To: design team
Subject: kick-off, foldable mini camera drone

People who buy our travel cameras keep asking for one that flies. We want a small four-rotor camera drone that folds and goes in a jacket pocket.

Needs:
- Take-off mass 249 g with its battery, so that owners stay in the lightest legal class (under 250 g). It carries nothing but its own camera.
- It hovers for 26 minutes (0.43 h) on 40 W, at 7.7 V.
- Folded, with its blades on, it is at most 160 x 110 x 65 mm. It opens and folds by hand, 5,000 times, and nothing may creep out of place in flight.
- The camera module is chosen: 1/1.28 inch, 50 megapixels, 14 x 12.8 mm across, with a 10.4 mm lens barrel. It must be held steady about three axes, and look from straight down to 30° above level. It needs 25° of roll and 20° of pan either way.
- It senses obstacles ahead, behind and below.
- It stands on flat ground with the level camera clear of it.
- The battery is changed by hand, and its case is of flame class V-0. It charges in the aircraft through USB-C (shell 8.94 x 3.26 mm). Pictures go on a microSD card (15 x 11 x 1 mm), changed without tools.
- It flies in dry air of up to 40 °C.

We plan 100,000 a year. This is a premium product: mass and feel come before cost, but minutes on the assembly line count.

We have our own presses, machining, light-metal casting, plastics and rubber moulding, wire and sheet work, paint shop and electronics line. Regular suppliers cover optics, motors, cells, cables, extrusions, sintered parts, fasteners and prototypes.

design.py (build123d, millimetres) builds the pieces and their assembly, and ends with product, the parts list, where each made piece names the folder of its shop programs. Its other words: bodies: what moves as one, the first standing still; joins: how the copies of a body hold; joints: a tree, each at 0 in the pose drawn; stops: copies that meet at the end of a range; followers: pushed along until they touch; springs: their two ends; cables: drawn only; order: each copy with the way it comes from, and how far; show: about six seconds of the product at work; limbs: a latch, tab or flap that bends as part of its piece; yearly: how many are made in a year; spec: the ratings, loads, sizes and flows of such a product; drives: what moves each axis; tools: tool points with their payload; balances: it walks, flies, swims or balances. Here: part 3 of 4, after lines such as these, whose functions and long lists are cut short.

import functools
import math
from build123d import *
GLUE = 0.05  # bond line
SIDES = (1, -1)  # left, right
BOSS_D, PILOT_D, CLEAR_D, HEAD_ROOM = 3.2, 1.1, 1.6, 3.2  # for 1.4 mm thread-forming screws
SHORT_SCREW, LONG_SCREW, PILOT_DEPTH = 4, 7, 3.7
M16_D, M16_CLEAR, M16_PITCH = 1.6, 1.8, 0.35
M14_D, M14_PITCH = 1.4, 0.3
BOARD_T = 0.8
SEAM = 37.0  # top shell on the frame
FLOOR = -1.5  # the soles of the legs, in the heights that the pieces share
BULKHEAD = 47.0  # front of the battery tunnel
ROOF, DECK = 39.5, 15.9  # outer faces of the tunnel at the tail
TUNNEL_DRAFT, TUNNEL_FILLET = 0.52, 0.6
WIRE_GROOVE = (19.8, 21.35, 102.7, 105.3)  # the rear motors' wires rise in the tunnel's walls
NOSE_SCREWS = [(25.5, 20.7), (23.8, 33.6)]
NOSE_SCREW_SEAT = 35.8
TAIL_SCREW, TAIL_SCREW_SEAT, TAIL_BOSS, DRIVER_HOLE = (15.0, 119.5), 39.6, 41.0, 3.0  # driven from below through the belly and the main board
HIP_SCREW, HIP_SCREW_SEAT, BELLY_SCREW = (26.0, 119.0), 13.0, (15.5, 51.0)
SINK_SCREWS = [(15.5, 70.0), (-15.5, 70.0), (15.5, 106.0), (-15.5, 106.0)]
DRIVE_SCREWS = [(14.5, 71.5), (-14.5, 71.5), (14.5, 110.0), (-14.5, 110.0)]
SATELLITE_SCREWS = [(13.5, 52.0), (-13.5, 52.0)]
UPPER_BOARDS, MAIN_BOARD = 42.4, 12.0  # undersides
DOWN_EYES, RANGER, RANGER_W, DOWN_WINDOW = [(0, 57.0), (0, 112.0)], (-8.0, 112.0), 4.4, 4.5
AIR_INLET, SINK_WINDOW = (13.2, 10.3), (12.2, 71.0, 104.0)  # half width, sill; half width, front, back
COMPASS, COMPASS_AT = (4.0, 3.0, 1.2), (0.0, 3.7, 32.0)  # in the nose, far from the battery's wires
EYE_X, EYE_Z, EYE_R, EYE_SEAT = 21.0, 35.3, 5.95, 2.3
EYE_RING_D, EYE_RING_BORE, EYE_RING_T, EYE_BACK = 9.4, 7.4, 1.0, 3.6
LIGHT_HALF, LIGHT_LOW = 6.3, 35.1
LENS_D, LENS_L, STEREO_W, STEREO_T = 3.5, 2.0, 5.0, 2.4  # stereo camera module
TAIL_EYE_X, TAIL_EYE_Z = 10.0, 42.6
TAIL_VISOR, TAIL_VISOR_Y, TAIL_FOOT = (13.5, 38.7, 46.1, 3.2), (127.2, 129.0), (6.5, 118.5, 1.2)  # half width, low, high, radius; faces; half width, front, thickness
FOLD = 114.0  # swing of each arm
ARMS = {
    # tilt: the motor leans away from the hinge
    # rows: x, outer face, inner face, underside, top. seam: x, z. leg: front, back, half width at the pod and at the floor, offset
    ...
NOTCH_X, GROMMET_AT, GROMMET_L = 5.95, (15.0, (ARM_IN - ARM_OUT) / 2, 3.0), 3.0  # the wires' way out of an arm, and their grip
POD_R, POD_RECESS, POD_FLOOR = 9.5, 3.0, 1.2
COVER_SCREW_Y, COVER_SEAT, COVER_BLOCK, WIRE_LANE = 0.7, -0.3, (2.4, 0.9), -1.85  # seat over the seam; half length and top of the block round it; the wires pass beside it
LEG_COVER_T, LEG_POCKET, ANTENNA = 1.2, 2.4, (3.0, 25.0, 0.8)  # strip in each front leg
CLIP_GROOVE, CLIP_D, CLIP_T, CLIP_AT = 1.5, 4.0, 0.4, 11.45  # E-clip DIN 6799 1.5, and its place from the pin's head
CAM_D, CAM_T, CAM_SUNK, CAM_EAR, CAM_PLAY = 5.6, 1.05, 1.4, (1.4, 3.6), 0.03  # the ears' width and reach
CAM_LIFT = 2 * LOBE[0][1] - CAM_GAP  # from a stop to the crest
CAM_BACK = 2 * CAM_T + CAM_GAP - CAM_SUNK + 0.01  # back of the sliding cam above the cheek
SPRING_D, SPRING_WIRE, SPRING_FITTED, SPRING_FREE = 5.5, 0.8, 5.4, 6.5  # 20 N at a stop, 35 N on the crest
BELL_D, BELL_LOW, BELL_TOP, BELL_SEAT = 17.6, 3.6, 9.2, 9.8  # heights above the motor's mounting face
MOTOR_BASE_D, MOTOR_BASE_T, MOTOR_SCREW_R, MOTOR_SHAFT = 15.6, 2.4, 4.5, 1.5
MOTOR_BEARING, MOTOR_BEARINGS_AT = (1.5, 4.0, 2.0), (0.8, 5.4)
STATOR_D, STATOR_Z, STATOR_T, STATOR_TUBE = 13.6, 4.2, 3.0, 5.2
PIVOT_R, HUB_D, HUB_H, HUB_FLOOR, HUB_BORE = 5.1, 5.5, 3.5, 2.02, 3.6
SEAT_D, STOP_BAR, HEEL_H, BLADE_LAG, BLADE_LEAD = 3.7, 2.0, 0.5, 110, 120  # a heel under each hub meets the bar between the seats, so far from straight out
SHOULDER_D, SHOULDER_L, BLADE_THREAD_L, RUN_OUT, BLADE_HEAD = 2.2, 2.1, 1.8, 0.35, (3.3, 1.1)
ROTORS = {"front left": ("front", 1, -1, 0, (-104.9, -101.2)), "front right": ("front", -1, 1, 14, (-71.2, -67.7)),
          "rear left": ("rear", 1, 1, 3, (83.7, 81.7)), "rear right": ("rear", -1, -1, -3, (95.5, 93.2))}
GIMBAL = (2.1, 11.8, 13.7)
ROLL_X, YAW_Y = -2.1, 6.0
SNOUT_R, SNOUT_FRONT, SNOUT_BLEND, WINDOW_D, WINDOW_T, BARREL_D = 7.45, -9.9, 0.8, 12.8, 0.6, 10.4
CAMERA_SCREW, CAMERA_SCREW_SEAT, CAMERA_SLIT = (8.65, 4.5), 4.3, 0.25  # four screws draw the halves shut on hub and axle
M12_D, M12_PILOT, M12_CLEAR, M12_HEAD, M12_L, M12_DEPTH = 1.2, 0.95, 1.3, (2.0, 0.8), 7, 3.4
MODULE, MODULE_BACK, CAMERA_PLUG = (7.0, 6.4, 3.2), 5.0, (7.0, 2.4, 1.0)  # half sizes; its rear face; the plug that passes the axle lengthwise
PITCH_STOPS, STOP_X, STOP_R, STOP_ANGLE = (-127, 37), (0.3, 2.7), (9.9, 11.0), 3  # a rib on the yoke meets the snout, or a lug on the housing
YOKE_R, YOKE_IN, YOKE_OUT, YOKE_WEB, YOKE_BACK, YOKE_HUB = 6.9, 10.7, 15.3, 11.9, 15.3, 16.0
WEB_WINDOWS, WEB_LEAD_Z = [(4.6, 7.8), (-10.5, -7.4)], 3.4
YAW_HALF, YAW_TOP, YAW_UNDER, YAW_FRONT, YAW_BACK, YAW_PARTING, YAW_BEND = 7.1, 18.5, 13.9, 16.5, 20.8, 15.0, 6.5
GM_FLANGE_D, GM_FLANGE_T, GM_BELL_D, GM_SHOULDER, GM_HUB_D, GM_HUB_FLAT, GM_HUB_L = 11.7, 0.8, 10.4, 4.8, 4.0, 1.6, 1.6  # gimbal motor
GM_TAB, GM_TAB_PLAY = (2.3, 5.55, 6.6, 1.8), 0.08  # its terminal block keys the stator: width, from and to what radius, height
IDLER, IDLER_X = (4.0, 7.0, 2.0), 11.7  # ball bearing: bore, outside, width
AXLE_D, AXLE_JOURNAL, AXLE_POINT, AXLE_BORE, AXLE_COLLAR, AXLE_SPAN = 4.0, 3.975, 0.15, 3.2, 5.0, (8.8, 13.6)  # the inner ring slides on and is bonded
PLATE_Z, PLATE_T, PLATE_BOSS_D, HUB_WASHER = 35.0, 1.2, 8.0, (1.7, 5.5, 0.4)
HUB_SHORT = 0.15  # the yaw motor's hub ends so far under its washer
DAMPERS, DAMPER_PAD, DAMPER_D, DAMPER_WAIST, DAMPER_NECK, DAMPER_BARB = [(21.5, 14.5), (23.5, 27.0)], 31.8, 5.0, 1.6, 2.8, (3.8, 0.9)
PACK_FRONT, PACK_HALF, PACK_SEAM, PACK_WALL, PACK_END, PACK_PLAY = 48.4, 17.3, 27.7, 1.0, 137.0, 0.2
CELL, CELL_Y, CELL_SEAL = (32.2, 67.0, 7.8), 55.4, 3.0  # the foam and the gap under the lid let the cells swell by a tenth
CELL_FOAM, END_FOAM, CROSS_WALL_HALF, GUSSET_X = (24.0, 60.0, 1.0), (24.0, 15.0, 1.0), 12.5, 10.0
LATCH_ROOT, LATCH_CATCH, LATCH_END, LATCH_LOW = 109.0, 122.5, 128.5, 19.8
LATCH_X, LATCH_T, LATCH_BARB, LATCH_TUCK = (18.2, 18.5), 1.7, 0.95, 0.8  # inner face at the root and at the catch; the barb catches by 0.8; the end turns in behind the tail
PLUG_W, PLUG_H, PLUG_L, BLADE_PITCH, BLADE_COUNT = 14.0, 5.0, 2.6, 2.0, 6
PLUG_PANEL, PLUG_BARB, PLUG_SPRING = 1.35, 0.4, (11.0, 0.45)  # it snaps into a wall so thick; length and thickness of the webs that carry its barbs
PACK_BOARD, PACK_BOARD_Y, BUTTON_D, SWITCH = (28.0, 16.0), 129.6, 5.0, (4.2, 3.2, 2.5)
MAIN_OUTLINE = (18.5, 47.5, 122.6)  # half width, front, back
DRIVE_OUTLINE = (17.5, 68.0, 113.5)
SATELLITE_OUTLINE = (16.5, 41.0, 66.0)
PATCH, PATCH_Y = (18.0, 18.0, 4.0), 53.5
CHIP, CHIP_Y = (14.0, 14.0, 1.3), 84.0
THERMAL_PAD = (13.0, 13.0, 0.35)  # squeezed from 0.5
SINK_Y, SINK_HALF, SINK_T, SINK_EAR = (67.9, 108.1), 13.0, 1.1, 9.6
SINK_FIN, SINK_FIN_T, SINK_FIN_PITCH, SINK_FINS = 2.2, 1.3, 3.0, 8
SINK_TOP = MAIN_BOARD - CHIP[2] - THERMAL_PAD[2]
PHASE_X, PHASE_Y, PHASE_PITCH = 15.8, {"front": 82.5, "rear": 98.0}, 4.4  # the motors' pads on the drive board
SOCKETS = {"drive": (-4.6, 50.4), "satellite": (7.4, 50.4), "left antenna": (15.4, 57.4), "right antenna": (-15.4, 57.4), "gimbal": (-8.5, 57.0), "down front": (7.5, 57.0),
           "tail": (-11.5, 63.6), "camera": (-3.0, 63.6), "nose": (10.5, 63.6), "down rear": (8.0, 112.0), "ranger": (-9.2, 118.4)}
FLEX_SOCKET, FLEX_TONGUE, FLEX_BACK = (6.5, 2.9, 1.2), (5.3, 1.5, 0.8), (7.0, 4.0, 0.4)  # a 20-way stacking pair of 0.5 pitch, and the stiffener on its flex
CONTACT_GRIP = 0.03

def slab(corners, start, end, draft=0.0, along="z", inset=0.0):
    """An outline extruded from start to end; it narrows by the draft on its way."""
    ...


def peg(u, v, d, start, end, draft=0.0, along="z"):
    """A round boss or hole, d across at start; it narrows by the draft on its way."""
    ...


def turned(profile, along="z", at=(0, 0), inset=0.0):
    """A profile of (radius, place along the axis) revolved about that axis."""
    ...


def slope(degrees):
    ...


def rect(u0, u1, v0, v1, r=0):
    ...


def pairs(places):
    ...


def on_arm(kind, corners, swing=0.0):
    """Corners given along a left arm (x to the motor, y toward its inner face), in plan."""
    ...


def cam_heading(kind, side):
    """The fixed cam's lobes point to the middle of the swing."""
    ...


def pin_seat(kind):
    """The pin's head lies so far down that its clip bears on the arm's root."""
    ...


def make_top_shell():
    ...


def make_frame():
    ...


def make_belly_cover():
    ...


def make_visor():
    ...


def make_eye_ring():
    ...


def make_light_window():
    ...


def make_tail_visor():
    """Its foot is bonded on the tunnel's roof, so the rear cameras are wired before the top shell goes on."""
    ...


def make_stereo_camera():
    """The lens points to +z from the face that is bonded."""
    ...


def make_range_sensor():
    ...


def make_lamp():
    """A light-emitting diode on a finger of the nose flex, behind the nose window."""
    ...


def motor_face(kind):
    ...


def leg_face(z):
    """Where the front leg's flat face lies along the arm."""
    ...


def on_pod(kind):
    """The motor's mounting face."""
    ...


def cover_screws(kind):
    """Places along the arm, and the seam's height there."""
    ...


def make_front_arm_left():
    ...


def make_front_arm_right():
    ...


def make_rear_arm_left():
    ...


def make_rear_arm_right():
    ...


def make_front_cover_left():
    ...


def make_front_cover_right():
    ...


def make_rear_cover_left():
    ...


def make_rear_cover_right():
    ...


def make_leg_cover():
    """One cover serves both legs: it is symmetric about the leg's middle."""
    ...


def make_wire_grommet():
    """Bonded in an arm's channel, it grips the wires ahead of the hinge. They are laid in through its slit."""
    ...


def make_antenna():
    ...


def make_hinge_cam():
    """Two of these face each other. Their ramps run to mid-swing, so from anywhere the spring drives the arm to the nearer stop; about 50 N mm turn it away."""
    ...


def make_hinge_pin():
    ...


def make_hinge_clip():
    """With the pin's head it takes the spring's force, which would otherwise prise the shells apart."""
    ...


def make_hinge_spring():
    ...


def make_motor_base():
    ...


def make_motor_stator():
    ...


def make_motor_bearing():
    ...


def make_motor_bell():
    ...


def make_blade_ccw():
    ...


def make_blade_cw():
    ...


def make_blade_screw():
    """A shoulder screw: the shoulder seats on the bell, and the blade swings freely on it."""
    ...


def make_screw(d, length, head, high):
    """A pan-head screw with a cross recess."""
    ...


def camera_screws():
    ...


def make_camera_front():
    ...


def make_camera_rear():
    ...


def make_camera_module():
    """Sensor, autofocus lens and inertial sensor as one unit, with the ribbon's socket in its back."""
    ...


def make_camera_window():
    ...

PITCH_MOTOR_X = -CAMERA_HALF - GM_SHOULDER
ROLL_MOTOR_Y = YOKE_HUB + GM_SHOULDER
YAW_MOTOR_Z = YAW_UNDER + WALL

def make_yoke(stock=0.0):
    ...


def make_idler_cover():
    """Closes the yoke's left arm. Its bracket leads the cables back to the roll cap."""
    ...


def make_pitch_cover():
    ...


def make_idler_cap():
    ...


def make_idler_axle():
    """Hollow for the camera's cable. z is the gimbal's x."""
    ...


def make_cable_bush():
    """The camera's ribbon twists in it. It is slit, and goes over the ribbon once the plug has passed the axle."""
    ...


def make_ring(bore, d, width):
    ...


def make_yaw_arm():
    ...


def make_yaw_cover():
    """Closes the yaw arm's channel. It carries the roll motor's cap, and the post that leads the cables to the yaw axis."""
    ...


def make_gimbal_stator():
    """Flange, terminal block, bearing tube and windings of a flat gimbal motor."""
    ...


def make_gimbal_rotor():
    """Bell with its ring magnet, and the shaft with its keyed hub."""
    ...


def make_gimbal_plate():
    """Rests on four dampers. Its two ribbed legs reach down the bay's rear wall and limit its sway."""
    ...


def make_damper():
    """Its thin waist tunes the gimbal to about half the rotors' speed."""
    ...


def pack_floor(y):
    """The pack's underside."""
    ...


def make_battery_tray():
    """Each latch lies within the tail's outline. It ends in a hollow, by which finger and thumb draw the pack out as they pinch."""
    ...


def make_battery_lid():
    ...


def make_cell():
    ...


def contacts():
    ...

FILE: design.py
def make_battery_plug():
    """It snaps into the bulkhead, whose rear face is y = 0; its flange takes the pack's push."""
    (span, thick), edge = PLUG_SPRING, PLUG_H / 2
    with BuildPart() as plug:
        add(slab(rect(-PLUG_W / 2, PLUG_W / 2, -PLUG_H / 2, PLUG_H / 2), -PLUG_L, 0, along="y"))
        add(slab(rect(-PLUG_W / 2 - 1.2, PLUG_W / 2 + 1.2, -PLUG_H / 2 - 1.2, PLUG_H / 2 + 1.2), 0, 1.1, along="y"))
        add([slab(rect(x - 0.25, x + 0.25, -1.5, 1.5), 1.1, 5.2, along="y") for x in contacts()])
        for way in SIDES:
            add(slab([(-PLUG_L, way * edge), (-PLUG_PANEL, way * edge), (-PLUG_PANEL, way * (edge + PLUG_BARB))], -1.5, 1.5, along="x"))
            add(slab(rect(-span / 2, span / 2, way * (edge - thick), way * (edge - thick - PLUG_BARB)), -PLUG_L, 0, along="y"), mode=Mode.SUBTRACT)
    return plug.part


def make_battery_socket():
    """y = 0 is the pack's front face."""
    with BuildPart() as socket:
        add(slab(rect(-PLUG_W / 2, PLUG_W / 2, -PLUG_H / 2, PLUG_H / 2), 0, 4.8, along="y"))
        add(slab(rect(-PLUG_W / 2 - 1, PLUG_W / 2 + 1, -PLUG_H / 2 - 1, PLUG_H / 2 + 1), PACK_WALL + 0.08, 2, along="y"))
        add([slab(rect(x - 0.28, x + 0.28, -1.7, 1.7), -1, 4.2, along="y") for x in contacts()], mode=Mode.SUBTRACT)
    return socket.part


def make_power_button():
    """A silicone key, kept in by its skirt; the board's switch pushes it back. z = 0 is the wall's inner face."""
    stem = PACK_BOARD_Y + SWITCH[2] + 0.03 - (PACK_END - PACK_WALL)
    with BuildPart() as button:
        add(turned([(0, stem), (1.5, stem), (1.7, -0.7), (BUTTON_D / 2 + 1, -0.7), (BUTTON_D / 2 + 1, -0.05), (BUTTON_D / 2, -0.05), (BUTTON_D / 2, PACK_WALL + 0.6, 0.4), (0, PACK_WALL + 0.6)]))
    return button.part


# ---------------------------------------------------------------- boards and heat sink
def board(size, holes, driver_holes=()):
    half, front, back = size
    with BuildPart() as blank:
        add(slab(rect(-half, half, front, back, 1.5), 0, BOARD_T))
        add([peg(x, y, d, -1, 2) for d, places in ((CLEAR_D, holes), (DRIVER_HOLE, driver_holes)) for x, y in places], mode=Mode.SUBTRACT)
    return blank.part


def make_main_board():
    return board(MAIN_OUTLINE, SINK_SCREWS + pairs([BELLY_SCREW]), pairs([TAIL_SCREW]))


def make_drive_board():
    return board(DRIVE_OUTLINE, DRIVE_SCREWS)


def make_satellite_board():
    return board(SATELLITE_OUTLINE, SATELLITE_SCREWS)

def make_pack_board():
    with BuildPart() as blank:
        add(slab(rect(-PACK_BOARD[0] / 2, PACK_BOARD[0] / 2, -PACK_BOARD[1] / 2, PACK_BOARD[1] / 2, 1.5), 0, BOARD_T))
    return blank.part


def make_block(size, r=0):
    with BuildPart() as block:
        add(slab(rect(-size[0] / 2, size[0] / 2, -size[1] / 2, size[1] / 2, r), 0, size[2]))
    return block.part


def plug_seat(size):
    """The room between a socket's contacts, which the plug spreads."""
    length, width, deep = size
    return make_block((length, width - CONTACT_GRIP, deep))


def make_flex_socket():
    with BuildPart() as socket:
        add(make_block(FLEX_SOCKET))
        with Locations((0, 0, FLEX_SOCKET[2] - FLEX_TONGUE[2])):
            add(plug_seat(FLEX_TONGUE), mode=Mode.SUBTRACT)
    return socket.part


def make_flex_plug():
    """The end of a flex at the main board; its fingers stand among the cables. z = 0 is the socket's mouth."""
    with BuildPart() as plug:
        add(make_block(FLEX_BACK, 0.5))
        with Locations((0, 0, -FLEX_TONGUE[2])):
            add(make_block(FLEX_TONGUE))
    return plug.part


def heat_sink_casting():
    """Presses the thermal pad on the processor; its blackened fins stand in the open, in the belly's window."""
    low = SINK_TOP - SINK_T
    with BuildPart() as sink:
        with BuildSketch(Plane.XY.offset(SINK_EAR)):
            for x, y in SINK_SCREWS:
                with Locations((0.8 * x, y)):
                    SlotCenterToCenter(0.4 * abs(x), 4.2)
        extrude(amount=SINK_T)
        add(slab(rect(-SINK_HALF, SINK_HALF, *SINK_Y, 2), low, SINK_TOP))
        add([peg(x, y, 3.6, SINK_EAR + SINK_T, MAIN_BOARD, 3) for x, y in SINK_SCREWS])
        for k in range(SINK_FINS):
            x = (k - (SINK_FINS - 1) / 2) * SINK_FIN_PITCH
            add(slab(rect(x - SINK_FIN_T / 2, x + SINK_FIN_T / 2, SINK_WINDOW[1] + 1.5, SINK_WINDOW[2] - 1.5, 0.6), low, low - SINK_FIN, 3))
    return sink.part


def make_heat_sink():
    with BuildPart() as sink:
        add(heat_sink_casting())
        add([peg(x, y, CLEAR_D, 5, 15) for x, y in SINK_SCREWS], mode=Mode.SUBTRACT)
    return sink.part


# ---------------------------------------------------------------- places
def arm_heading(name):
    kind, side = ROTORS[name][:2]
    return ARMS[kind]["heading"] if side > 0 else 180 - ARMS[kind]["heading"]


def arm_place(name):
    kind, side = ROTORS[name][:2]
    x, y = ARMS[kind]["hinge"]
    return Pos(side * x, y) * Rot(0, 0, arm_heading(name))


def motor_place(name):
    return arm_place(name) * on_pod(ROTORS[name][0])


def bell_place(name):
    return motor_place(name) * Rot(0, 0, ROTORS[name][3] - arm_heading(name))


def blade_place(name, k):
    return bell_place(name) * Pos(SIDES[k] * PIVOT_R, 0, BELL_SEAT) * Rot(0, 0, ROTORS[name][4][k] - ROTORS[name][3])


def cheek_place(name, z=0.0):
    return arm_place(name) * Pos(0, 0, ARMS[ROTORS[name][0]]["cheek"] + z)


def facing(at, way):
    """The place whose z axis points this way."""
    return Plane(at, x_dir=(0, 1, 0) if way[0] else (1, 0, 0), z_dir=way).location


UP, DOWN, FORE, AFT, LEFT, RIGHT = (0, 0, 1), (0, 0, -1), (0, -1, 0), (0, 1, 0), (1, 0, 0), (-1, 0, 0)
ON_LEGS, ON_GIMBAL = Pos(0, 0, -FLOOR), Pos(*GIMBAL)
GIMBAL_MOTORS = [ON_GIMBAL * facing((ROLL_X, YAW_Y, YAW_MOTOR_Z), UP), ON_GIMBAL * facing((ROLL_X, ROLL_MOTOR_Y, 0), FORE), ON_GIMBAL * facing((PITCH_MOTOR_X, 0, 0), LEFT) * Rot(0, 0, -90)]
LEG_LEAN = math.degrees(math.atan2(leg_face(0) - leg_face(10), 10))
ANTENNA_Z = 19.0
ON_CELLS = Pos(0, CELL_Y, pack_floor(CELL_Y) + PACK_WALL + GLUE) * Rot(-TUNNEL_DRAFT, 0, 0)  # the cells lie on the tray's sloping floor
CELL_MIDDLE = CELL[2] + CELL_FOAM[2] / 2
FLEXES = ("gimbal", "camera", "nose", "tail")
ON_SOCKET = {name: facing((*SOCKETS[name], MAIN_BOARD), DOWN) for name in FLEXES}
BLADES = [(name, k) for name in ROTORS for k in (0, 1)]
SHORT_SCREWS = [*(facing((x, y, NOSE_SCREW_SEAT), DOWN) for x, y in pairs(NOSE_SCREWS)), *(facing((x, y, TAIL_SCREW_SEAT), DOWN) for x, y in pairs([TAIL_SCREW])),
                *(facing((x, y, UPPER_BOARDS + BOARD_T), UP) for x, y in DRIVE_SCREWS + SATELLITE_SCREWS),
                *(arm_place(name) * facing((x, -side * ARMS[kind]["opens"] * COVER_SCREW_Y, z + COVER_SEAT), DOWN) for name, (kind, side, *_) in ROTORS.items() for x, z in cover_screws(kind))]
LONG_SCREWS = [*(facing((x, y, SINK_EAR), DOWN) for x, y in SINK_SCREWS), *(facing((x, y, MAIN_BOARD - 2), DOWN) for x, y in pairs([BELLY_SCREW])),
               *(facing((x, y, HIP_SCREW_SEAT), DOWN) for x, y in pairs([HIP_SCREW]))]
MOTOR_SCREWS = [motor_place(name) * facing((0, side * MOTOR_SCREW_R, -POD_FLOOR), DOWN) for name in ROTORS for side in SIDES]
ON_YAW_HUB = GIMBAL_MOTORS[0] * Pos(0, 0, GM_SHOULDER + GM_HUB_L + HUB_SHORT)
HUB_SCREWS = [ON_YAW_HUB * Pos(0, 0, HUB_WASHER[2]), ON_GIMBAL * facing((ROLL_X, YOKE_HUB - GM_HUB_L - GLUE - 1.1, 0), FORE)]
STEREO_CAMERAS = [*(facing((side * EYE_X, EYE_BACK, EYE_Z), FORE) for side in SIDES), *(facing((side * TAIL_EYE_X, TAIL_VISOR_Y[0], TAIL_EYE_Z), AFT) for side in SIDES),
                  *(facing((x, y, MAIN_BOARD - STEREO_T - GLUE), DOWN) for x, y in DOWN_EYES)]
ANTENNAS = [arm_place(name) * Pos(leg_face(ANTENNA_Z) + LEG_POCKET - GLUE, side * ARMS["front"]["leg"][2], ANTENNA_Z) * Rot(0, -90 - LEG_LEAN, 0) for name, side in zip(ROTORS, SIDES)]

if __name__ == "__main__":
    cam, hinge_pin, clip, spring, grommet = make_hinge_cam(), make_hinge_pin(), make_hinge_clip(), make_hinge_spring(), make_wire_grommet()
    motor_base, motor_stator, motor_bearing, bell = make_motor_base(), make_motor_stator(), make_motor_bearing(), make_motor_bell()
    blade_cw, blade_ccw, blade_screw = make_blade_cw(), make_blade_ccw(), make_blade_screw()
    gimbal_stator, gimbal_rotor, damper = make_gimbal_stator(), make_gimbal_rotor(), make_damper()
    stereo_camera, eye_ring, leg_lid, antenna, cell = make_stereo_camera(), make_eye_ring(), make_leg_cover(), make_antenna(), make_cell()
    short_screw, long_screw = make_screw(M14_D, SHORT_SCREW, 2.6, 1.1), make_screw(M14_D, LONG_SCREW, 2.6, 1.1)
    motor_screw, hub_screw = make_screw(M16_D, 3, 3.2, 1.3), make_screw(M16_D, 3, 3.2, 1.3)
    camera_screw, flex_socket, flex_plug = make_screw(M12_D, M12_L, *M12_HEAD), make_flex_socket(), make_flex_plug()
    assembly = Compound(children=[
        Pos(0, 0, 0) * make_frame(),  # Frame-1
        Pos(0, 0, 0) * make_top_shell(),  # Top shell-1
        Pos(0, 0, 0) * make_belly_cover(),  # Belly cover-1
        Pos(0, 0, 0) * make_visor(),  # Visor-1
        Pos(0, 0, 0) * make_light_window(),  # Light window-1
        facing((0, 0.8 + GLUE, (LIGHT_LOW + SEAM) / 2), FORE) * make_lamp(),  # Nose lamp-1
        Pos(*COMPASS_AT) * make_block(COMPASS),  # Compass-1
        Pos(0, 0, 0) * make_tail_visor(),  # Tail visor-1
        *[facing((side * EYE_X, EYE_SEAT, EYE_Z), FORE) * eye_ring for side in SIDES],  # Eye ring
        *[place * stereo_camera for place in STEREO_CAMERAS],  # Stereo camera
        facing((*RANGER, MAIN_BOARD - STEREO_T - GLUE), DOWN) * make_range_sensor(),  # Range sensor-1
        arm_place("front left") * make_front_arm_left(),  # Front arm left-1
        arm_place("front right") * make_front_arm_right(),  # Front arm right-1
        arm_place("rear left") * make_rear_arm_left(),  # Rear arm left-1
        arm_place("rear right") * make_rear_arm_right(),  # Rear arm right-1
        arm_place("front left") * make_front_cover_left(),  # Front cover left-1
        arm_place("front right") * make_front_cover_right(),  # Front cover right-1
        arm_place("rear left") * make_rear_cover_left(),  # Rear cover left-1
        arm_place("rear right") * make_rear_cover_right(),  # Rear cover right-1
        *[arm_place(name) * Pos(0, side * ARMS["front"]["leg"][2], 0) * leg_lid for name, side in zip(ROTORS, SIDES)],  # Leg cover
        *[place * antenna for place in ANTENNAS],  # Antenna
        *[cheek_place(name) * Pos(GROMMET_AT[0], -side * ARMS[kind]["opens"] * GROMMET_AT[1], GROMMET_AT[2]) * grommet for name, (kind, side, *_) in ROTORS.items()],  # Wire grommet
        *[Pos(cheek_place(name, -CAM_SUNK).position) * Rot(0, 0, cam_heading(*ROTORS[name][:2])) * cam for name in ROTORS],  # Hinge cam
        *[cheek_place(name, CAM_BACK) * Rot(180, 0, 0) * cam for name in ROTORS],  # Hinge cam
        *[cheek_place(name, CAM_BACK) * spring for name in ROTORS],  # Hinge spring
        *[arm_place(name) * Pos(0, 0, pin_seat(ROTORS[name][0])) * hinge_pin for name in ROTORS],  # Hinge pin
        *[arm_place(name) * Pos(0, 0, pin_seat(ROTORS[name][0]) + CLIP_AT) * clip for name in ROTORS],  # Hinge clip
        *[motor_place(name) * motor_base for name in ROTORS],  # Motor base
        *[motor_place(name) * motor_stator for name in ROTORS],  # Motor stator
        *[motor_place(name) * Pos(0, 0, z) * motor_bearing for name in ROTORS for z in MOTOR_BEARINGS_AT],  # Motor bearing
        *[bell_place(name) * bell for name in ROTORS],  # Motor bell
        *[blade_place(name, k) * Pos(0, 0, 0.03) * blade_cw for name, k in BLADES if ROTORS[name][2] < 0],  # Blade CW
        *[blade_place(name, k) * Pos(0, 0, 0.03) * blade_ccw for name, k in BLADES if ROTORS[name][2] > 0],  # Blade CCW
        *[blade_place(name, k) * blade_screw for name, k in BLADES],  # Blade screw
        *[place * motor_screw for place in MOTOR_SCREWS],  # Motor screw
        Pos(0, 0, 0) * make_gimbal_plate(),  # Gimbal plate-1
        *[Pos(x, y, (PLATE_Z + DAMPER_PAD) / 2) * damper for x, y in pairs(DAMPERS)],  # Damper
        *[place * gimbal_stator for place in GIMBAL_MOTORS],  # Gimbal stator
        *[place * gimbal_rotor for place in GIMBAL_MOTORS],  # Gimbal rotor
        ON_YAW_HUB * make_ring(*HUB_WASHER),  # Hub washer-1
        *[place * hub_screw for place in HUB_SCREWS],  # Hub screw
        ON_GIMBAL * make_yaw_arm(),  # Yaw arm-1
        ON_GIMBAL * make_yaw_cover(),  # Yaw cover-1
        ON_GIMBAL * make_yoke(),  # Yoke-1
        ON_GIMBAL * make_idler_cover(),  # Idler cover-1
        ON_GIMBAL * make_pitch_cover(),  # Pitch cover-1
        ON_GIMBAL * facing((YOKE_OUT, 0, 0), LEFT) * make_idler_cap(),  # Idler cap-1
        ON_GIMBAL * facing((IDLER_X, 0, 0), LEFT) * make_ring(IDLER[1] - 1, *IDLER[1:]),  # Idler bearing outer ring-1
        ON_GIMBAL * facing((IDLER_X, 0, 0), LEFT) * make_ring(IDLER[0], IDLER[0] + 1, IDLER[2]),  # Idler bearing inner ring-1
        ON_GIMBAL * facing((0, 0, 0), LEFT) * make_idler_axle(),  # Idler axle-1
        ON_GIMBAL * facing((AXLE_SPAN[0], 0, 0), LEFT) * make_cable_bush(),  # Cable bush-1
        ON_GIMBAL * make_camera_front(),  # Camera front-1
        ON_GIMBAL * make_camera_rear(),  # Camera rear-1
        *[ON_GIMBAL * facing((x, CAMERA_SCREW_SEAT, z), AFT) * camera_screw for x, z in camera_screws()],  # Camera screw
        ON_GIMBAL * make_camera_module(),  # Camera module-1
        ON_GIMBAL * facing((0, MODULE_BACK - CAMERA_PLUG[2] / 2, 0), AFT) * make_block(CAMERA_PLUG),  # Camera plug-1
        ON_GIMBAL * facing((0, SNOUT_FRONT + WINDOW_T + GLUE, 0), FORE) * make_camera_window(),  # Camera window-1
        Pos(0, 0, MAIN_BOARD) * make_main_board(),  # Main board-1
        facing((0, CHIP_Y, MAIN_BOARD), DOWN) * make_block(CHIP),  # Processor-1
        Pos(0, CHIP_Y, SINK_TOP) * make_block(THERMAL_PAD),  # Thermal pad-1
        *[ON_SOCKET[name] * flex_socket for name in FLEXES],  # Flex socket
        ON_SOCKET["gimbal"] * Pos(0, 0, FLEX_SOCKET[2]) * flex_plug,  # Gimbal flex-1
        ON_SOCKET["camera"] * Pos(0, 0, FLEX_SOCKET[2]) * flex_plug,  # Camera ribbon-1
        ON_SOCKET["nose"] * Pos(0, 0, FLEX_SOCKET[2]) * flex_plug,  # Nose flex-1
        ON_SOCKET["tail"] * Pos(0, 0, FLEX_SOCKET[2]) * flex_plug,  # Tail flex-1
        Pos(0, 0, 0) * make_heat_sink(),  # Heat sink-1
        Pos(0, 0, UPPER_BOARDS) * make_drive_board(),  # Drive board-1
        Pos(0, 0, UPPER_BOARDS) * make_satellite_board(),  # Satellite board-1
        Pos(0, PATCH_Y, UPPER_BOARDS + BOARD_T) * make_block(PATCH, 1.5),  # Patch antenna-1
        Pos(0, BULKHEAD, PACK_SEAM) * make_battery_plug(),  # Battery plug-1
        Pos(0, 0, 0) * make_battery_tray(),  # Battery tray-1
        Pos(0, 0, 0) * make_battery_lid(),  # Battery lid-1
        *[ON_CELLS * Pos(0, 0, z) * cell for z in (0, CELL[2] + CELL_FOAM[2])],  # Cell
        ON_CELLS * Pos(0, CELL[1] / 2, CELL[2]) * make_block(CELL_FOAM),  # Cell foam-1
        ON_CELLS * facing((0, 0, CELL_MIDDLE), FORE) * make_block(END_FOAM),  # End foam-1
        Pos(0, PACK_FRONT, PACK_SEAM) * make_battery_socket(),  # Battery socket-1
        facing((0, PACK_BOARD_Y - BOARD_T, PACK_SEAM), AFT) * make_pack_board(),  # Pack board-1
        facing((0, PACK_BOARD_Y, PACK_SEAM), AFT) * make_block(SWITCH, 0.4),  # Power switch-1
        facing((0, PACK_END - PACK_WALL, PACK_SEAM), AFT) * make_power_button(),  # Power button-1
        *[place * short_screw for place in SHORT_SCREWS],  # Short screw
        *[place * long_screw for place in LONG_SCREWS],  # Long screw
    ]).move(ON_LEGS)


# ---------------------------------------------------------------- product
def made(name, material, finish):
    return {name: {"folder": name.lower().replace(" ", "_"), "material": material, "finish": finish}}


def bought(name, what, material, finish, grams, *threads):
    return {name: {"bought": what, "material": material, "finish": finish, "grams": grams, **({"threads": list(threads)} if threads else {})}}


def thread(male, d, pitch, start, end):
    return {"male": male, "d": d, "pitch": pitch, "from": list(start), "to": list(end)}


def copies(name, *numbers):
    return [f"{name}-{n}" for n in numbers]


def xyz(place):
    return [round(v, 3) for v in (ON_LEGS * place).position]


def shaft(name, way):
    """A rotor's axis, up (1) or down (-1)."""
    return [round(v * way, 5) for v in motor_place(name).z_axis.direction]


RED, MATT, GLOSS, PAINT, POLYIMIDE = "#f0402a plastic", "#2b2b2c plastic", "#0c0c0e plastic", "#18181a paint", "#b8742a plastic"
ROTOR_MOTOR = "brushless outrunner motor 1403, 2600 KV, 7.7 V, 2.7 A rated, 4 A peak, 9 slots and 12 poles, for folding blades"
GIMBAL_MOTOR = "brushless gimbal motor 0801, 7.7 V, 0.3 A, with two ball bearings and two Hall sensors"
IDLER_BEARING = "open miniature ball bearing 4 x 7 x 2"
PIECES = {
    **made("Frame", "PC-ABS", RED), **made("Top shell", "PC-ABS", RED), **made("Belly cover", "PC-ABS", RED),
    **made("Visor", "PC", GLOSS), **made("Tail visor", "PC", GLOSS), **made("Light window", "PC", "#c98fae plastic"), **made("Eye ring", "PC-ABS", RED),
    **{k: v for end in ("Front", "Rear") for part in ("arm", "cover") for side in ("left", "right") for k, v in made(f"{end} {part} {side}", "PA6-GF30", MATT).items()},
    **made("Leg cover", "PC-ABS", GLOSS), **made("Wire grommet", "rubber EPDM", "black rubber"),
    **made("Hinge cam", "stainless steel 420", "stainless steel"), **made("Hinge spring", "spring steel", "spring steel"), **made("Hinge pin", "stainless steel 420", "stainless steel"),
    **made("Blade CW", "PA6-GF30", "#38383a plastic"), **made("Blade CCW", "PA6-GF30", "#38383a plastic"), **made("Blade screw", "bolt steel 23MnB4", "blackened steel"),
    **made("Gimbal plate", "PC-ABS", MATT), **made("Damper", "silicone", "grey rubber"),
    **made("Yaw arm", "magnesium AZ91D", PAINT), **made("Yoke", "magnesium AZ91D", PAINT), **made("Camera front", "magnesium AZ91D", PAINT), **made("Camera rear", "magnesium AZ91D", PAINT),
    **made("Yaw cover", "PC-ABS", GLOSS), **made("Idler cover", "PC-ABS", GLOSS), **made("Pitch cover", "PC-ABS", GLOSS),
    **made("Idler cap", "aluminium 6061-T6", "#45454b anodised"), **made("Idler axle", "brass C360", "brass"), **made("Heat sink", "magnesium AZ91D", PAINT),
    **made("Main board", "FR4", "black plastic"), **made("Drive board", "FR4", "black plastic"), **made("Satellite board", "FR4", "black plastic"), **made("Pack board", "FR4", "green plastic"),
    **made("Battery tray", "PC-ABS V0", RED), **made("Battery lid", "PC-ABS V0", RED), **made("Power button", "silicone", "grey rubber"),
    **bought("Motor base", ROTOR_MOTOR, "aluminium 7075", "black anodised", 0.95, *(thread(False, M16_D, M16_PITCH, (0, s * MOTOR_SCREW_R, 0), (0, s * MOTOR_SCREW_R, MOTOR_BASE_T)) for s in SIDES)),
    **bought("Motor stator", ROTOR_MOTOR, "copper on silicon steel", "copper", 2.4),
    **bought("Motor bearing", ROTOR_MOTOR, "bearing steel", "steel", 0.12),
    **bought("Motor bell", ROTOR_MOTOR, "aluminium and steel", "#1d1d1f anodised", 3.2, *(thread(False, M14_D, M14_PITCH, (s * PIVOT_R, 0, BELL_SEAT - RUN_OUT), (s * PIVOT_R, 0, BELL_TOP - 1.2)) for s in SIDES)),
    **bought("Gimbal stator", GIMBAL_MOTOR, "copper on silicon steel", "copper", 0.9),
    **bought("Gimbal rotor", GIMBAL_MOTOR, "steel", "blackened steel", 1.0, thread(False, M16_D, M16_PITCH, (0, 0, GM_SHOULDER + GM_HUB_L), (0, 0, GM_SHOULDER + GM_HUB_L - 3.6))),
    **bought("Idler bearing outer ring", IDLER_BEARING, "bearing steel", "steel", 0.15), **bought("Idler bearing inner ring", IDLER_BEARING, "bearing steel", "steel", 0.1),
    **bought("Cable bush", "slit nylon shoulder bush 2.4 x 3.15 x 5, flange 3.8 x 0.5", "nylon", "white plastic", 0.02),
    **bought("Hub washer", "steel washer 1.7 x 5.5 x 0.4", "steel", "blackened steel", 0.07),
    **bought("Camera module", "camera module 1/1.28 inch, 50 MP, f/1.9, autofocus, with inertial sensor and 18-way socket, 3.3 V 0.8 W", "glass and plastic", "#15161c plastic", 4.5),
    **bought("Camera ribbon", "micro-coaxial ribbon 1.8 x 0.4, 18 cores, with a 20-way stacking plug", "copper and plastic", POLYIMIDE, 0.2),
    **bought("Camera plug", "18-way micro-coaxial plug 7 x 2.4 x 1, end entry, on the camera's ribbon", "copper and plastic", "black plastic", 0.03),
    **bought("Gimbal flex", "polyimide flex with a 20-way stacking plug and three fingers, one soldered to each gimbal motor", "copper and plastic", POLYIMIDE, 0.2),
    **bought("Nose flex", "polyimide flex with a 20-way stacking plug and four fingers, soldered to both front cameras, the lamp and the compass", "copper and plastic", POLYIMIDE, 0.2),
    **bought("Tail flex", "polyimide flex with a 20-way stacking plug and two fingers, soldered to both rear cameras", "copper and plastic", POLYIMIDE, 0.15),
    **bought("Flex socket", "surface-mount stacking connector, 20 ways, 0.5 mm pitch", "plastic and bronze", "black plastic", 0.03),
    **bought("Compass", "three-axis compass module 4 x 3 x 1.2, I2C, 3.3 V 1 mA", "silicon and plastic", "black plastic", 0.03),
    **bought("Camera window", "coated cover glass 12.8 x 0.6", "glass", "clear", 0.2),
    **bought("Stereo camera", "VGA global-shutter camera module 5 x 5 with flex tail, one MIPI lane, enable and frame-sync inputs, 3.3 V 0.1 W", "glass and plastic", "#4a4a4e plastic", 0.2),
    **bought("Range sensor", "time-of-flight range sensor module with flex lead, 3.3 V 0.05 W", "glass and plastic", "black plastic", 0.1),
    **bought("Nose lamp", "LED 3.3 V 20 mA with its resistor", "plastic", "white plastic", 0.03),
    **bought("Processor", "video and flight processor with stacked memory, ball grid 14 x 14, 2.5 W", "silicon and plastic", "black plastic", 0.7),
    **bought("Thermal pad", "self-adhesive thermal gap pad 13 x 13 x 0.5, 3 W/m K", "ceramic-filled acrylic", "grey rubber", 0.2),
    **bought("Antenna", "dipole strip antenna 2.4 and 5.8 GHz, 25 x 3 x 0.8, with coaxial lead", "FR4", "black plastic", 0.15),
    **bought("Patch antenna", "ceramic satellite patch antenna 18 x 18 x 4", "ceramic", "#d9cfae plastic", 5.5),
    **bought("Cell", "lithium polymer pouch cell 783267, 3.85 V, 2250 mAh, 10 C", "lithium polymer", "aluminium", 34.5),
    **bought("Cell foam", "double-sided adhesive foam pad 24 x 60 x 1, soft", "foam", "black rubber", 0.15), **bought("End foam", "self-adhesive foam pad 24 x 15 x 1, firm", "foam", "black rubber", 0.08),
    **bought("Power switch", "surface-mount tactile switch 4.2 x 3.2 x 2.5, 12 V 50 mA", "plastic and steel", "black plastic", 0.06),
    **bought("Battery plug", "snap-in blade plug for batteries, 6 ways, 2 mm pitch, 20 A", "plastic and brass", "black plastic", 0.7),
    **bought("Battery socket", "blade socket for batteries, 6 ways, 2 mm pitch, 20 A", "plastic and bronze", "black plastic", 0.7),
    **bought("Short screw", "thread-forming pan-head screw for plastics 1.4 x 4", "steel", "blackened steel", 0.08, thread(True, M14_D, -0.5, (0, 0, 0), (0, 0, -SHORT_SCREW))),
    **bought("Long screw", "thread-forming pan-head screw for plastics 1.4 x 7", "steel", "blackened steel", 0.11, thread(True, M14_D, -0.5, (0, 0, 0), (0, 0, -LONG_SCREW))),
    **bought("Camera screw", "thread-forming pan-head screw for light metal 1.2 x 7", "steel", "blackened steel", 0.06, thread(True, M12_D, -0.25, (0, 0, 0), (0, 0, -M12_L))),
    # the motor, hub and blade screws have a dry nylon locking patch, which is not drawn
    "Motor screw": {"bought": "ISO7045 M1.6x3", "finish": "blackened steel"}, "Hub screw": {"bought": "ISO7045 M1.6x3", "finish": "blackened steel"},
    "Hinge clip": {"bought": "DIN6799 1.5", "finish": "blackened steel"},
}
PIECES["Blade screw"]["threads"] = [thread(True, M14_D, M14_PITCH, (0, 0, -M14_PITCH), (0, 0, -BLADE_THREAD_L))]

BODIES, JOINTS, JOINS, STOPS, FOLLOWERS, SPRINGS, DRIVES, ARM_STEPS, BLADE_STEPS, OPEN_BLADES = {"frame": []}, [], [], [], [], [], [], {}, {}, {}
for i, (name, (kind, side, hand, pivots, headings)) in enumerate(ROTORS.items(), 1):
    word, two = name.split()[1], (2 * i - 1, 2 * i)
    arm, cover, fixed_cam, sliding_cam = f"{kind.title()} arm {word}-1", f"{kind.title()} cover {word}-1", f"Hinge cam-{i}", f"Hinge cam-{i + 4}"
    grip, motor = f"Wire grommet-{i}", [f"Motor base-{i}", f"Motor stator-{i}", *copies("Motor bearing", *two)]
    blades = copies("Blade CCW" if hand > 0 else "Blade CW", *((1, 2) if kind == "front" else (3, 4)))
    screws = copies("Short screw", *(n + 12 for n in two))
    leg = [f"Antenna-{i}", f"Leg cover-{i}"] if kind == "front" else []
    unfolded = {f"front {word} fold": FOLD, f"rear {word} fold": FOLD}
    BODIES |= {f"{name} arm": [arm, cover, *screws, *leg, grip, *motor, *copies("Motor screw", *two), f"Hinge spring-{i}"], f"{name} cam": [sliding_cam],
               f"{name} rotor": [f"Motor bell-{i}", *copies("Blade screw", *two)]}
    JOINS += [[grip, arm, "glue"], *([piece, arm, "glue"] for piece in leg), [f"Hinge clip-{i}", f"Hinge pin-{i}", "snap"]]
    JOINTS += [{"name": f"{name} fold", "type": "hinge", "on": "frame", "moves": f"{name} arm", "at": xyz(cheek_place(name, 4)), "axis": [0, 0, side * ARMS[kind]["opens"]],
                "range": [0, FOLD], "lifted": True, "holds_by": [fixed_cam, sliding_cam], **({"after": {f"front {word} fold": FOLD}} if kind == "rear" else {})},
               {"name": f"{name} detent", "type": "slide", "on": f"{name} arm", "moves": f"{name} cam", "at": xyz(cheek_place(name, 2)), "axis": list(UP), "range": [0, CAM_LIFT + 0.05]},
               {"name": f"{name} spin", "type": "hinge", "on": f"{name} arm", "moves": f"{name} rotor", "at": xyz(motor_place(name) * Pos(0, 0, 4)), "axis": shaft(name, hand),
                "after": unfolded}]
    STOPS += [{"joint": f"{name} fold", "at": at, "between": [arm, "Frame-1"]} for at in (0, FOLD)]
    FOLLOWERS.append({"joint": f"{name} detent", "between": [sliding_cam, fixed_cam], "toward": -1})
    SPRINGS.append({"copy": f"Hinge spring-{i}", "from": [f"{name} cam", xyz(cheek_place(name, CAM_BACK))], "to": [f"{name} arm", xyz(cheek_place(name, CAM_BACK + SPRING_FITTED))]})
    DRIVES.append({"joint": f"{name} spin", "by": [f"Motor stator-{i}", f"Motor bell-{i}"], "rated": 0.009, "peak": 0.0135, "speed": 71000})
    for k, blade in enumerate(blades):  # each blade is flung out until it points away from the shaft; it can swing on until its heel meets the bell's bar
        turn = (pivots + 180 * k - headings[k] + 180) % 360 - 180
        past = BLADE_LAG if turn * hand < 0 else BLADE_LEAD
        BODIES[f"{name} blade {k + 1}"], OPEN_BLADES[f"{name} pivot {k + 1}"] = [blade], round(abs(turn), 1)
        JOINTS.append({"name": f"{name} pivot {k + 1}", "type": "hinge", "on": f"{name} rotor", "moves": f"{name} blade {k + 1}", "at": xyz(blade_place(name, k) * Pos(0, 0, 1)),
                       "axis": shaft(name, math.copysign(1, turn)), "range": [0, round(abs(turn) + past, 1)], "holds_by": "load", "after": unfolded})
        STOPS.append({"joint": f"{name} pivot {k + 1}", "at": JOINTS[-1]["range"][1], "between": [blade, f"Motor bell-{i}"]})
    BLADE_STEPS[name] = [{"put": [piece], "from": shaft(name, 1), "travel": 12} for k in ((1, 0) if side > 0 else (0, 1)) for piece in (blades[k], f"Blade screw-{two[k]}")]
    to_hinge = [round(v, 4) for v in cheek_place(name).position - (cheek_place(name) * Pos(1, 0, 0)).position]
    ARM_STEPS[name] = [{"group": name, "steps": [
        {"put": [arm]}, *({"put": [piece], "from": to_hinge, "travel": 10} for piece in leg),  # the antenna's lead is threaded before the motor covers its way
        {"put": [*motor, f"Motor bell-{i}"], "from": shaft(name, 1), "travel": 15}, {"put": copies("Motor screw", *two), "from": shaft(name, -1), "travel": 12},
        *({"put": [piece], "from": list(DOWN), "travel": 12} for piece in (grip, cover)), {"put": screws, "from": list(DOWN), "travel": 8},
        {"put": [f"Hinge spring-{i}"], "from": list(DOWN), "travel": 12}, {"put": [sliding_cam], "from": list(DOWN), "travel": 8}, *(BLADE_STEPS[name] if kind == "rear" else [])]},
        {"put": [f"@{name}"], "from": list(UP), "travel": 50}, {"put": [f"Hinge pin-{i}"], "from": list(DOWN), "travel": 20}, {"put": [f"Hinge clip-{i}"], "from": to_hinge, "travel": 6}]


def put(pieces, way=None, travel=15):
    return {"put": [pieces] if isinstance(pieces, str) else pieces, **({"from": list(way), "travel": travel} if way else {})}


def on_gimbal(x, y, z):
    return xyz(ON_GIMBAL * Pos(x, y, z))


def gimbal_motor(n):
    return [f"Gimbal stator-{n}", f"Gimbal rotor-{n}"]


BODIES |= {
    "yaw link": ["Yaw arm-1", "Yaw cover-1", *copies("Gimbal stator", 1, 2)],
    "roll link": ["Yoke-1", "Idler cover-1", "Pitch cover-1", "Idler cap-1", "Gimbal rotor-2", "Hub screw-2", "Gimbal stator-3", "Idler bearing outer ring-1"],
    "camera": ["Camera front-1", "Camera rear-1", *copies("Camera screw", 1, 2, 3, 4), "Camera module-1", "Camera plug-1", "Camera window-1", "Gimbal rotor-3", "Idler axle-1", "Cable bush-1",
               "Idler bearing inner ring-1"],
    "battery": ["Battery tray-1", "Battery lid-1", *copies("Cell", 1, 2), "Cell foam-1", "End foam-1", "Battery socket-1", "Pack board-1", "Power switch-1", "Power button-1"],
}
LATCH_PRESS = 4.4  # degrees
LATCHES = [{"name": f"{word} latch", "of": "Battery tray-1", "box": [[min(side * (PACK_HALF + 0.1), side * 22), LATCH_ROOT + 0.5, LATCH_LOW - 0.5], [max(side * (PACK_HALF + 0.1), side * 22), LATCH_END + 1, PACK_SEAM + 0.1]],
            "at": [side * (LATCH_X[0] + LATCH_T / 2), LATCH_ROOT, PACK_SEAM - 3], "axis": [0, 0, side], "range": [0, LATCH_PRESS]} for word, side in (("left", 1), ("right", -1))]

JOINTS += [
    {"name": "gimbal yaw", "type": "hinge", "on": "frame", "moves": "yaw link", "at": on_gimbal(ROLL_X, YAW_Y, YAW_MOTOR_Z + 2), "axis": list(UP), "range": [-25, 25]},
    {"name": "gimbal roll", "type": "hinge", "on": "yaw link", "moves": "roll link", "at": on_gimbal(ROLL_X, ROLL_MOTOR_Y - 2, 0), "axis": list(FORE), "range": [-34, 33]},
    {"name": "gimbal pitch", "type": "hinge", "on": "roll link", "moves": "camera", "at": on_gimbal(0, 0, 0), "axis": list(RIGHT), "range": list(PITCH_STOPS)},
    {"name": "battery", "type": "slide", "on": "frame", "moves": "battery", "at": xyz(Pos(0, 86, PACK_SEAM)), "axis": list(AFT), "range": [0, 80], "comes_out": True,
     "after": {latch["name"]: LATCH_PRESS for latch in LATCHES}, "holds_by": ["left latch", "Frame-1"]},  # the right latch holds it too
]
STOPS += [{"joint": "gimbal pitch", "at": at, "between": [half, "Yoke-1"]} for at, half in zip(PITCH_STOPS, ("Camera front-1", "Camera rear-1"))]
DRIVES += [{"joint": f"gimbal {axis}", "by": gimbal_motor(n), "rated": 0.001, "peak": 0.0015, "speed": 100} for n, axis in enumerate(("yaw", "roll", "pitch"), 1)]
# The cells and the patch antenna lie on double-sided tape, and the antenna's feed pin is soldered; neither is drawn
GLUED = {
    "Frame-1": ["Visor-1", "Tail visor-1", "Light window-1", "Compass-1"], "Processor-1": ["Thermal pad-1"], "Light window-1": ["Nose lamp-1"],
    "Visor-1": [*copies("Eye ring", 1, 2), *copies("Stereo camera", 1, 2)], "Tail visor-1": copies("Stereo camera", 3, 4),
    "Main board-1": [*copies("Stereo camera", 5, 6), "Range sensor-1"], "Satellite board-1": ["Patch antenna-1"],
    "Yaw arm-1": ["Yaw cover-1", *copies("Gimbal stator", 1, 2)], "Idler cover-1": ["Idler cap-1"],
    "Yoke-1": ["Idler cover-1", "Pitch cover-1", "Gimbal stator-3"],
    "Camera front-1": ["Camera module-1", "Camera window-1"], "Idler axle-1": ["Cable bush-1", "Idler bearing inner ring-1"],
    "Battery tray-1": ["Cell-1", "Battery socket-1"], "Cell-1": ["Cell foam-1", "End foam-1"], "Cell foam-1": ["Cell-2"],
}
JOINS += [[piece, base, "glue"] for base, pieces in GLUED.items() for piece in pieces]
JOINS += [["Battery plug-1", "Frame-1", "snap"], *([damper, piece, "snap"] for damper in copies("Damper", 1, 2, 3, 4) for piece in ("Frame-1", "Gimbal plate-1"))]
# The pack is welded by ultrasound; the bead that melts into its seam is not drawn
JOINS += [["Processor-1", "Main board-1", "solder"], ["Power switch-1", "Pack board-1", "solder"], ["Battery lid-1", "Battery tray-1", "weld"],
          ["Idler bearing outer ring-1", "Yoke-1", "press"], ["Camera plug-1", "Camera module-1", "press"]]
JOINS += [[half, piece, "clamp"] for piece in ("Gimbal rotor-3", "Idler axle-1") for half in ("Camera front-1", "Camera rear-1")]
FLEX_PLUGS = ["Gimbal flex-1", "Camera ribbon-1", "Nose flex-1", "Tail flex-1"]
for n, plug in enumerate(FLEX_PLUGS, 1):
    JOINS += [[f"Flex socket-{n}", "Main board-1", "solder"], [plug, f"Flex socket-{n}", "press"]]

ORDER = [
    put("Frame-1"), put("Battery plug-1", AFT, 85), put(copies("Damper", 1, 2, 3, 4), UP), put("Gimbal plate-1", UP, 30),
    {"group": "gimbal", "steps": [
        put("Yaw arm-1"), put(gimbal_motor(1), UP), put(gimbal_motor(2), AFT), put("Yoke-1", FORE, 25), put("Hub screw-2", FORE, 25),
        # the ribbon's narrow plug is first threaded through bearing, axle and yoke; the camera's screws are tightened once hub and axle are in
        {"group": "camera", "steps": [put("Camera front-1"), put("Camera window-1", FORE), put("Camera module-1", AFT), put("Camera plug-1", AFT), put("Camera rear-1", AFT),
                                      put(copies("Camera screw", 1, 2, 3, 4), AFT)]},
        put("@camera", FORE, 25), put(gimbal_motor(3), RIGHT),
        {"group": "axle", "steps": [put("Idler axle-1"), put("Cable bush-1", RIGHT)]}, put("@axle", LEFT), put(["Idler bearing outer ring-1", "Idler bearing inner ring-1"], LEFT),
        put("Pitch cover-1", RIGHT), put("Idler cover-1", LEFT), put("Idler cap-1", LEFT), put("Yaw cover-1", AFT)]},
    put("@gimbal", DOWN, 40), put("Hub washer-1", UP), put("Hub screw-1", UP),
    {"group": "tail visor", "steps": [put("Tail visor-1"), put(copies("Stereo camera", 3, 4), FORE)]}, put("@tail visor", UP),
    {"group": "satellite", "steps": [put("Satellite board-1"), put("Patch antenna-1", UP)]}, put("@satellite", UP), put("Drive board-1", UP), put(copies("Short screw", *range(7, 13)), UP),
    put(copies("Hinge cam", 1, 2), UP), *ARM_STEPS["front left"], *ARM_STEPS["front right"],
    {"group": "nose light", "steps": [put("Light window-1"), put("Nose lamp-1", AFT)]}, put("@nose light", UP), put("Compass-1", UP),
    {"group": "visor", "steps": [put("Visor-1"), put(copies("Eye ring", 1, 2), FORE), put(copies("Stereo camera", 1, 2), AFT)]}, put("@visor", FORE),
    {"group": "main board", "steps": [put("Main board-1"), put(["Processor-1", *copies("Flex socket", 1, 2, 3, 4)], DOWN), put([*copies("Stereo camera", 5, 6), "Range sensor-1"], DOWN), put("Thermal pad-1", DOWN)]},
    put("@main board", DOWN), put("Heat sink-1", DOWN), put(copies("Long screw", 1, 2, 3, 4), DOWN),
    put(FLEX_PLUGS, DOWN),  # all leads hang out of the shaft, and are plugged in under the board; the belly cover has none
    {"group": "belly", "steps": [put("Belly cover-1"), put(copies("Hinge cam", 3, 4), UP), *ARM_STEPS["rear left"], *ARM_STEPS["rear right"]]},
    put("@belly", DOWN, 35), put(copies("Long screw", 5, 6, 7, 8), DOWN),
    # the top shell goes on last, once the motors' wires are soldered to the drive board
    put("Top shell-1", UP, 25), put(copies("Short screw", *range(1, 7)), DOWN, 40), *BLADE_STEPS["front left"], *BLADE_STEPS["front right"],
    {"group": "pack", "steps": [put("Battery tray-1"), put("Cell-1", UP), put("Cell foam-1", UP), put("Cell-2", UP), put("End foam-1", UP, 20), put("Battery socket-1", UP),
                                {"group": "pack board", "steps": [put("Pack board-1"), put("Power switch-1", AFT)]}, put("@pack board", UP), put("Power button-1", UP), put("Battery lid-1", UP)]},
    put("@pack", AFT, 85),
]

# ---------------------------------------------------------------- cables
BEND = 3.3  # radius of a bend, in diameters
MOTOR_WIRE, COAX, SIGNAL_WIRE, RIBBON, FLEX = 0.7, 0.64, 0.4, 0.4, 0.15
POWER_WIRE, CELL_STRIP = 1.7, 0.3  # 18 AWG with ETFE insulation, for 150 C; nickel-plated copper, 6 wide
SHAFT_Y, LOFT_Z, SILL_Z, LOW_DECK, STACK_H = 42.0, 39.5, 10.7, 9.9, 1.5  # lanes: down the shaft, under the top shell, over the belly's sill, under the sockets; height of an antenna's or a downward sensor's socket
PLUG_PITCH, ROOF_LANE = 0.8, -17.6
UPPER_TOP, ON_ROOF, UNDER_PLUG = UPPER_BOARDS + BOARD_T, ROOF + 0.3, MAIN_BOARD - FLEX_SOCKET[2] - FLEX_BACK[2] / 2


def on(body, *corners, side=1):
    return [(body, Vector(side * x, y, z)) for x, y, z in corners]


def cable(d, finish, corners):
    """A cable along corners (body, point), each rounded."""
    ways = [(q - p).normalized() for (_, p), (_, q) in zip(corners, corners[1:])]
    through = [(*corners[0], ways[0])]
    for (body, p), a, b in zip(corners[1:], ways, ways[1:]):
        reach = BEND * d * slope(a.get_angle(b) / 2)
        through += [(body, p - a * reach, a), (body, p + b * reach, b)]
    through.append((*corners[-1], ways[-1]))
    return {"d": d, "finish": finish, "through": [[body, [round(v, 2) for v in p + ON_LEGS.position], [round(v, 3) for v in way]] for body, p, way in through]}


def strand(corners, shift):
    """One wire of a bundle: it keeps its place in the bundle round each bend."""
    ways = [(q - p).normalized() for (_, p), (_, q) in zip(corners, corners[1:])]
    laid = []
    for (body, p), a, b in zip(corners, ways[:1] + ways, ways + ways[-1:]):
        mitre = shift - a * (shift.dot(a + b) / a.dot(a + b))
        laid.append((body, p + mitre))
        shift = mitre - b * mitre.dot(b)
    return laid


def arm_leads(name):
    """Three phase wires from the coils down the arm, round a slack loop behind the hinge, to their pads; in front also the antenna's lead."""
    kind, side = ROTORS[name][:2]
    arm, face, half = ARMS[kind], motor_face(kind), MOTOR_WIRE / 2 + 0.01
    x, notch = arm["length"], arm["cheek"] + 1.2

    def in_arm(*corners):
        return on(f"{name} arm", *((*on_arm(kind, [(u, v)])[0], z) for u, v, z in corners), side=side)

    coils = in_arm((x - 5.7, 0, face + STATOR_Z - 0.5 + 5.7 * slope(arm["tilt"])), (x - 6.2, 0, face - 0.3))
    (near, near_seam), (far, far_seam) = cover_screws(kind)
    lane = [(x - 15, -1.2, face - 0.6), (far + 3.5, WIRE_LANE, max(far_seam + 2, face - 1)), (near - 3, WIRE_LANE, near_seam + 2.1)]
    channel = in_arm(*lane, *((GROMMET_AT[0] + u, GROMMET_AT[1], arm["cheek"] + GROMMET_AT[2]) for u in (4, -3)), (NOTCH_X, -1, notch))
    notch_y = on_arm(kind, [(NOTCH_X, 8)])[0][1]
    along, across = (in_arm(corner)[0][1] - in_arm((0, 0, 0))[0][1] for corner in ((half, 0, 0), (0, half, 0)))
    shifts, out = (along + across, across - along, along - across), coils + channel
    if kind == "front":
        out += on("frame", (21.8, notch_y, notch), (21.1, notch_y, 40.6), (18.6, SHAFT_Y, 40.2), (16.4, SHAFT_Y, 46.2), (16.2, 66, 46.5), side=side)
        wires = sorted((strand(out, shift) for shift in shifts), key=lambda wire: wire[-1][1].Z)
    else:  # they lie one over another round the loop, and side by side in the groove
        u, v, wires = WIRE_GROOVE[0] + 0.62, (WIRE_GROOVE[2] + WIRE_GROOVE[3]) / 2, []
        out += on("frame", (25.1, notch_y, notch), side=side)
        for n, wire in enumerate(sorted((strand(out, shift)[:-1] for shift in shifts), key=lambda wire: wire[-1][1].Z), -1):
            y, z = v + 2 * half * n, 12.6 + 2 * half * n
            wires.append(wire + on("frame", (25.1, wire[-1][1].Y, notch + half * n - 0.2), (25.1, 107.6, z), (25.1, 114.2, z), (u, 114.2, z), (u, y, z), (u, y, ROOF),
                                   (u - 0.67, y, UPPER_TOP + 2.35), side=side))
    leads = []
    for k, wire in enumerate(wires):
        y = PHASE_Y[kind] + (k - 1) * PHASE_PITCH
        leads.append(cable(MOTOR_WIRE, "black rubber", wire + on("frame", (PHASE_X, y, wire[-1][1].Z), (PHASE_X, y, UPPER_TOP), side=side)))
    if kind == "front":
        (u, v), offset = SOCKETS[name.split()[1] + " antenna"], arm["leg"][2]
        leg = in_arm((x + 4.7, offset, ANTENNA_Z + ANTENNA[1] / 2), (x + 4.9, offset, face - 3.4), (x - 7, offset, face - 3))
        slack = on("frame", (19.6, 31, 42), (19, 31, 37.4), (17.4, SHAFT_Y + 1.5, 37.4), side=side)  # it pays out 20 mm; the arm takes 12
        shaft = on("frame", (12.4, SHAFT_Y + 1.5, SILL_Z + 0.4), (12.4, v - 3, SILL_Z + 0.4), side=side)
        leads.append(cable(COAX, "grey rubber", leg + strand(out, -along - across)[2:-3] + slack + shaft + on("frame", (u, v, MAIN_BOARD - STACK_H))))
    return leads


def to_socket(name, x):
    """Down the shaft at x, over the belly's sill and under the main board to a flex's plug."""
    y = SOCKETS[name][1] - FLEX_BACK[1] / 2
    return on("frame", (x, SHAFT_Y - 0.4, LOFT_Z), (x, SHAFT_Y - 0.4, SILL_Z), (x, 45.4, SILL_Z), (x, 48.2, LOW_DECK), (x, y - 1.6, LOW_DECK), (x, y, UNDER_PLUG))


def gimbal_lead(d, socket, x, lane, links):
    """From a socket to the post on the yaw link, and down the yaw arm at an offset from its middle."""
    post = [(body, Vector(*GIMBAL) + p) for body, p in [*on("frame", (ROLL_X + lane, 19, 27), (ROLL_X + lane, 8.4, 27)),
                                                        *on("yaw link", (ROLL_X + lane, 8.4, 23.3), (ROLL_X + lane, 14.4, 23.3), (ROLL_X + lane, 14.4, 16.2)), *links]]
    return cable(d, POLYIMIDE, to_socket(socket, x)[::-1] + post)


def down_yaw_arm(lane):
    return on("yaw link", (ROLL_X + lane, 18.6, 14), (ROLL_X + lane, 18.6, 10.2))


def into_yoke(lane, z):
    """Over the roll motor to its axis, and through the bracket into the yoke's left channel."""
    y = YAW_BACK + 0.45
    return down_yaw_arm(lane) + on("yaw link", (ROLL_X + lane, y, 6.6), (ROLL_X + lane, y, z)) + on("roll link", (7, y, z), (7, 13.6, z))


def board_lead(ways, start, socket, lane=None):
    """Wires from a socket under an upper board, down the shaft, to one under the main board. Both face the same way, so pin 1 meets pin 1.
    In a lane (x, y) they close up, to pass the receiver."""
    (x, y), (u, v), high, low, leads = start, SOCKETS[socket], UPPER_BOARDS - 0.9, MAIN_BOARD - 0.8, []
    for k in range(ways):
        n = k - (ways - 1) / 2
        middle = [(lane[0] + n * SIGNAL_WIRE, lane[1], high)] if lane else []
        down = middle[-1][0] if middle else x + n * PLUG_PITCH
        corners = [(x + n * PLUG_PITCH, y - 1.7, high), *middle, (down, SHAFT_Y + 0.2, high), (u + n * PLUG_PITCH, SHAFT_Y + 0.2, low), (u + n * PLUG_PITCH, v - 1.7, low)]
        leads.append(cable(SIGNAL_WIRE, "black rubber", on("frame", *corners)))
    return leads


def gimbal_leads():
    """To the yaw, roll and pitch motors, and to the camera."""
    across_web = on("roll link", (6, 13.6, WEB_LEAD_Z), (6, 11.3, WEB_LEAD_Z), (-9, 11.3, WEB_LEAD_Z), (-9, 13.6, WEB_LEAD_Z))
    right_arm = on("roll link", (-10.4, 13.6, 2.5), (-13.6, 9.6, 0), (-13.7, GM_TAB[2], 0))
    left_arm = on("roll link", (10.4, 13.6, -0.3), (13.7, 9.7, 0), (14.15, 0, 0))
    back = MODULE_BACK + CAMERA_PLUG[2] / 4
    in_camera = on("camera", (MODULE[0] + 0.35, 0, 0), (MODULE[0] + 0.35, back, 0), (CAMERA_PLUG[0] / 2, back, 0))
    middle = SOCKETS["gimbal"][0]
    return [gimbal_lead(FLEX, "gimbal", middle - 1.2, 0.8, on("yaw link", (ROLL_X + 0.8, YAW_Y + GM_TAB[2], YAW_MOTOR_Z + 0.8))),
            gimbal_lead(FLEX, "gimbal", middle, 0.45, down_yaw_arm(0.45) + on("yaw link", (ROLL_X + 0.45, ROLL_MOTOR_Y - 1.2, GM_TAB[2]))),
            gimbal_lead(FLEX, "gimbal", middle + 1.2, 0.1, into_yoke(0.1, 0.5) + across_web + right_arm),
            gimbal_lead(RIBBON, "camera", SOCKETS["camera"][0] - 1.2, -0.5, into_yoke(-0.5, -0.3) + left_arm + in_camera)]
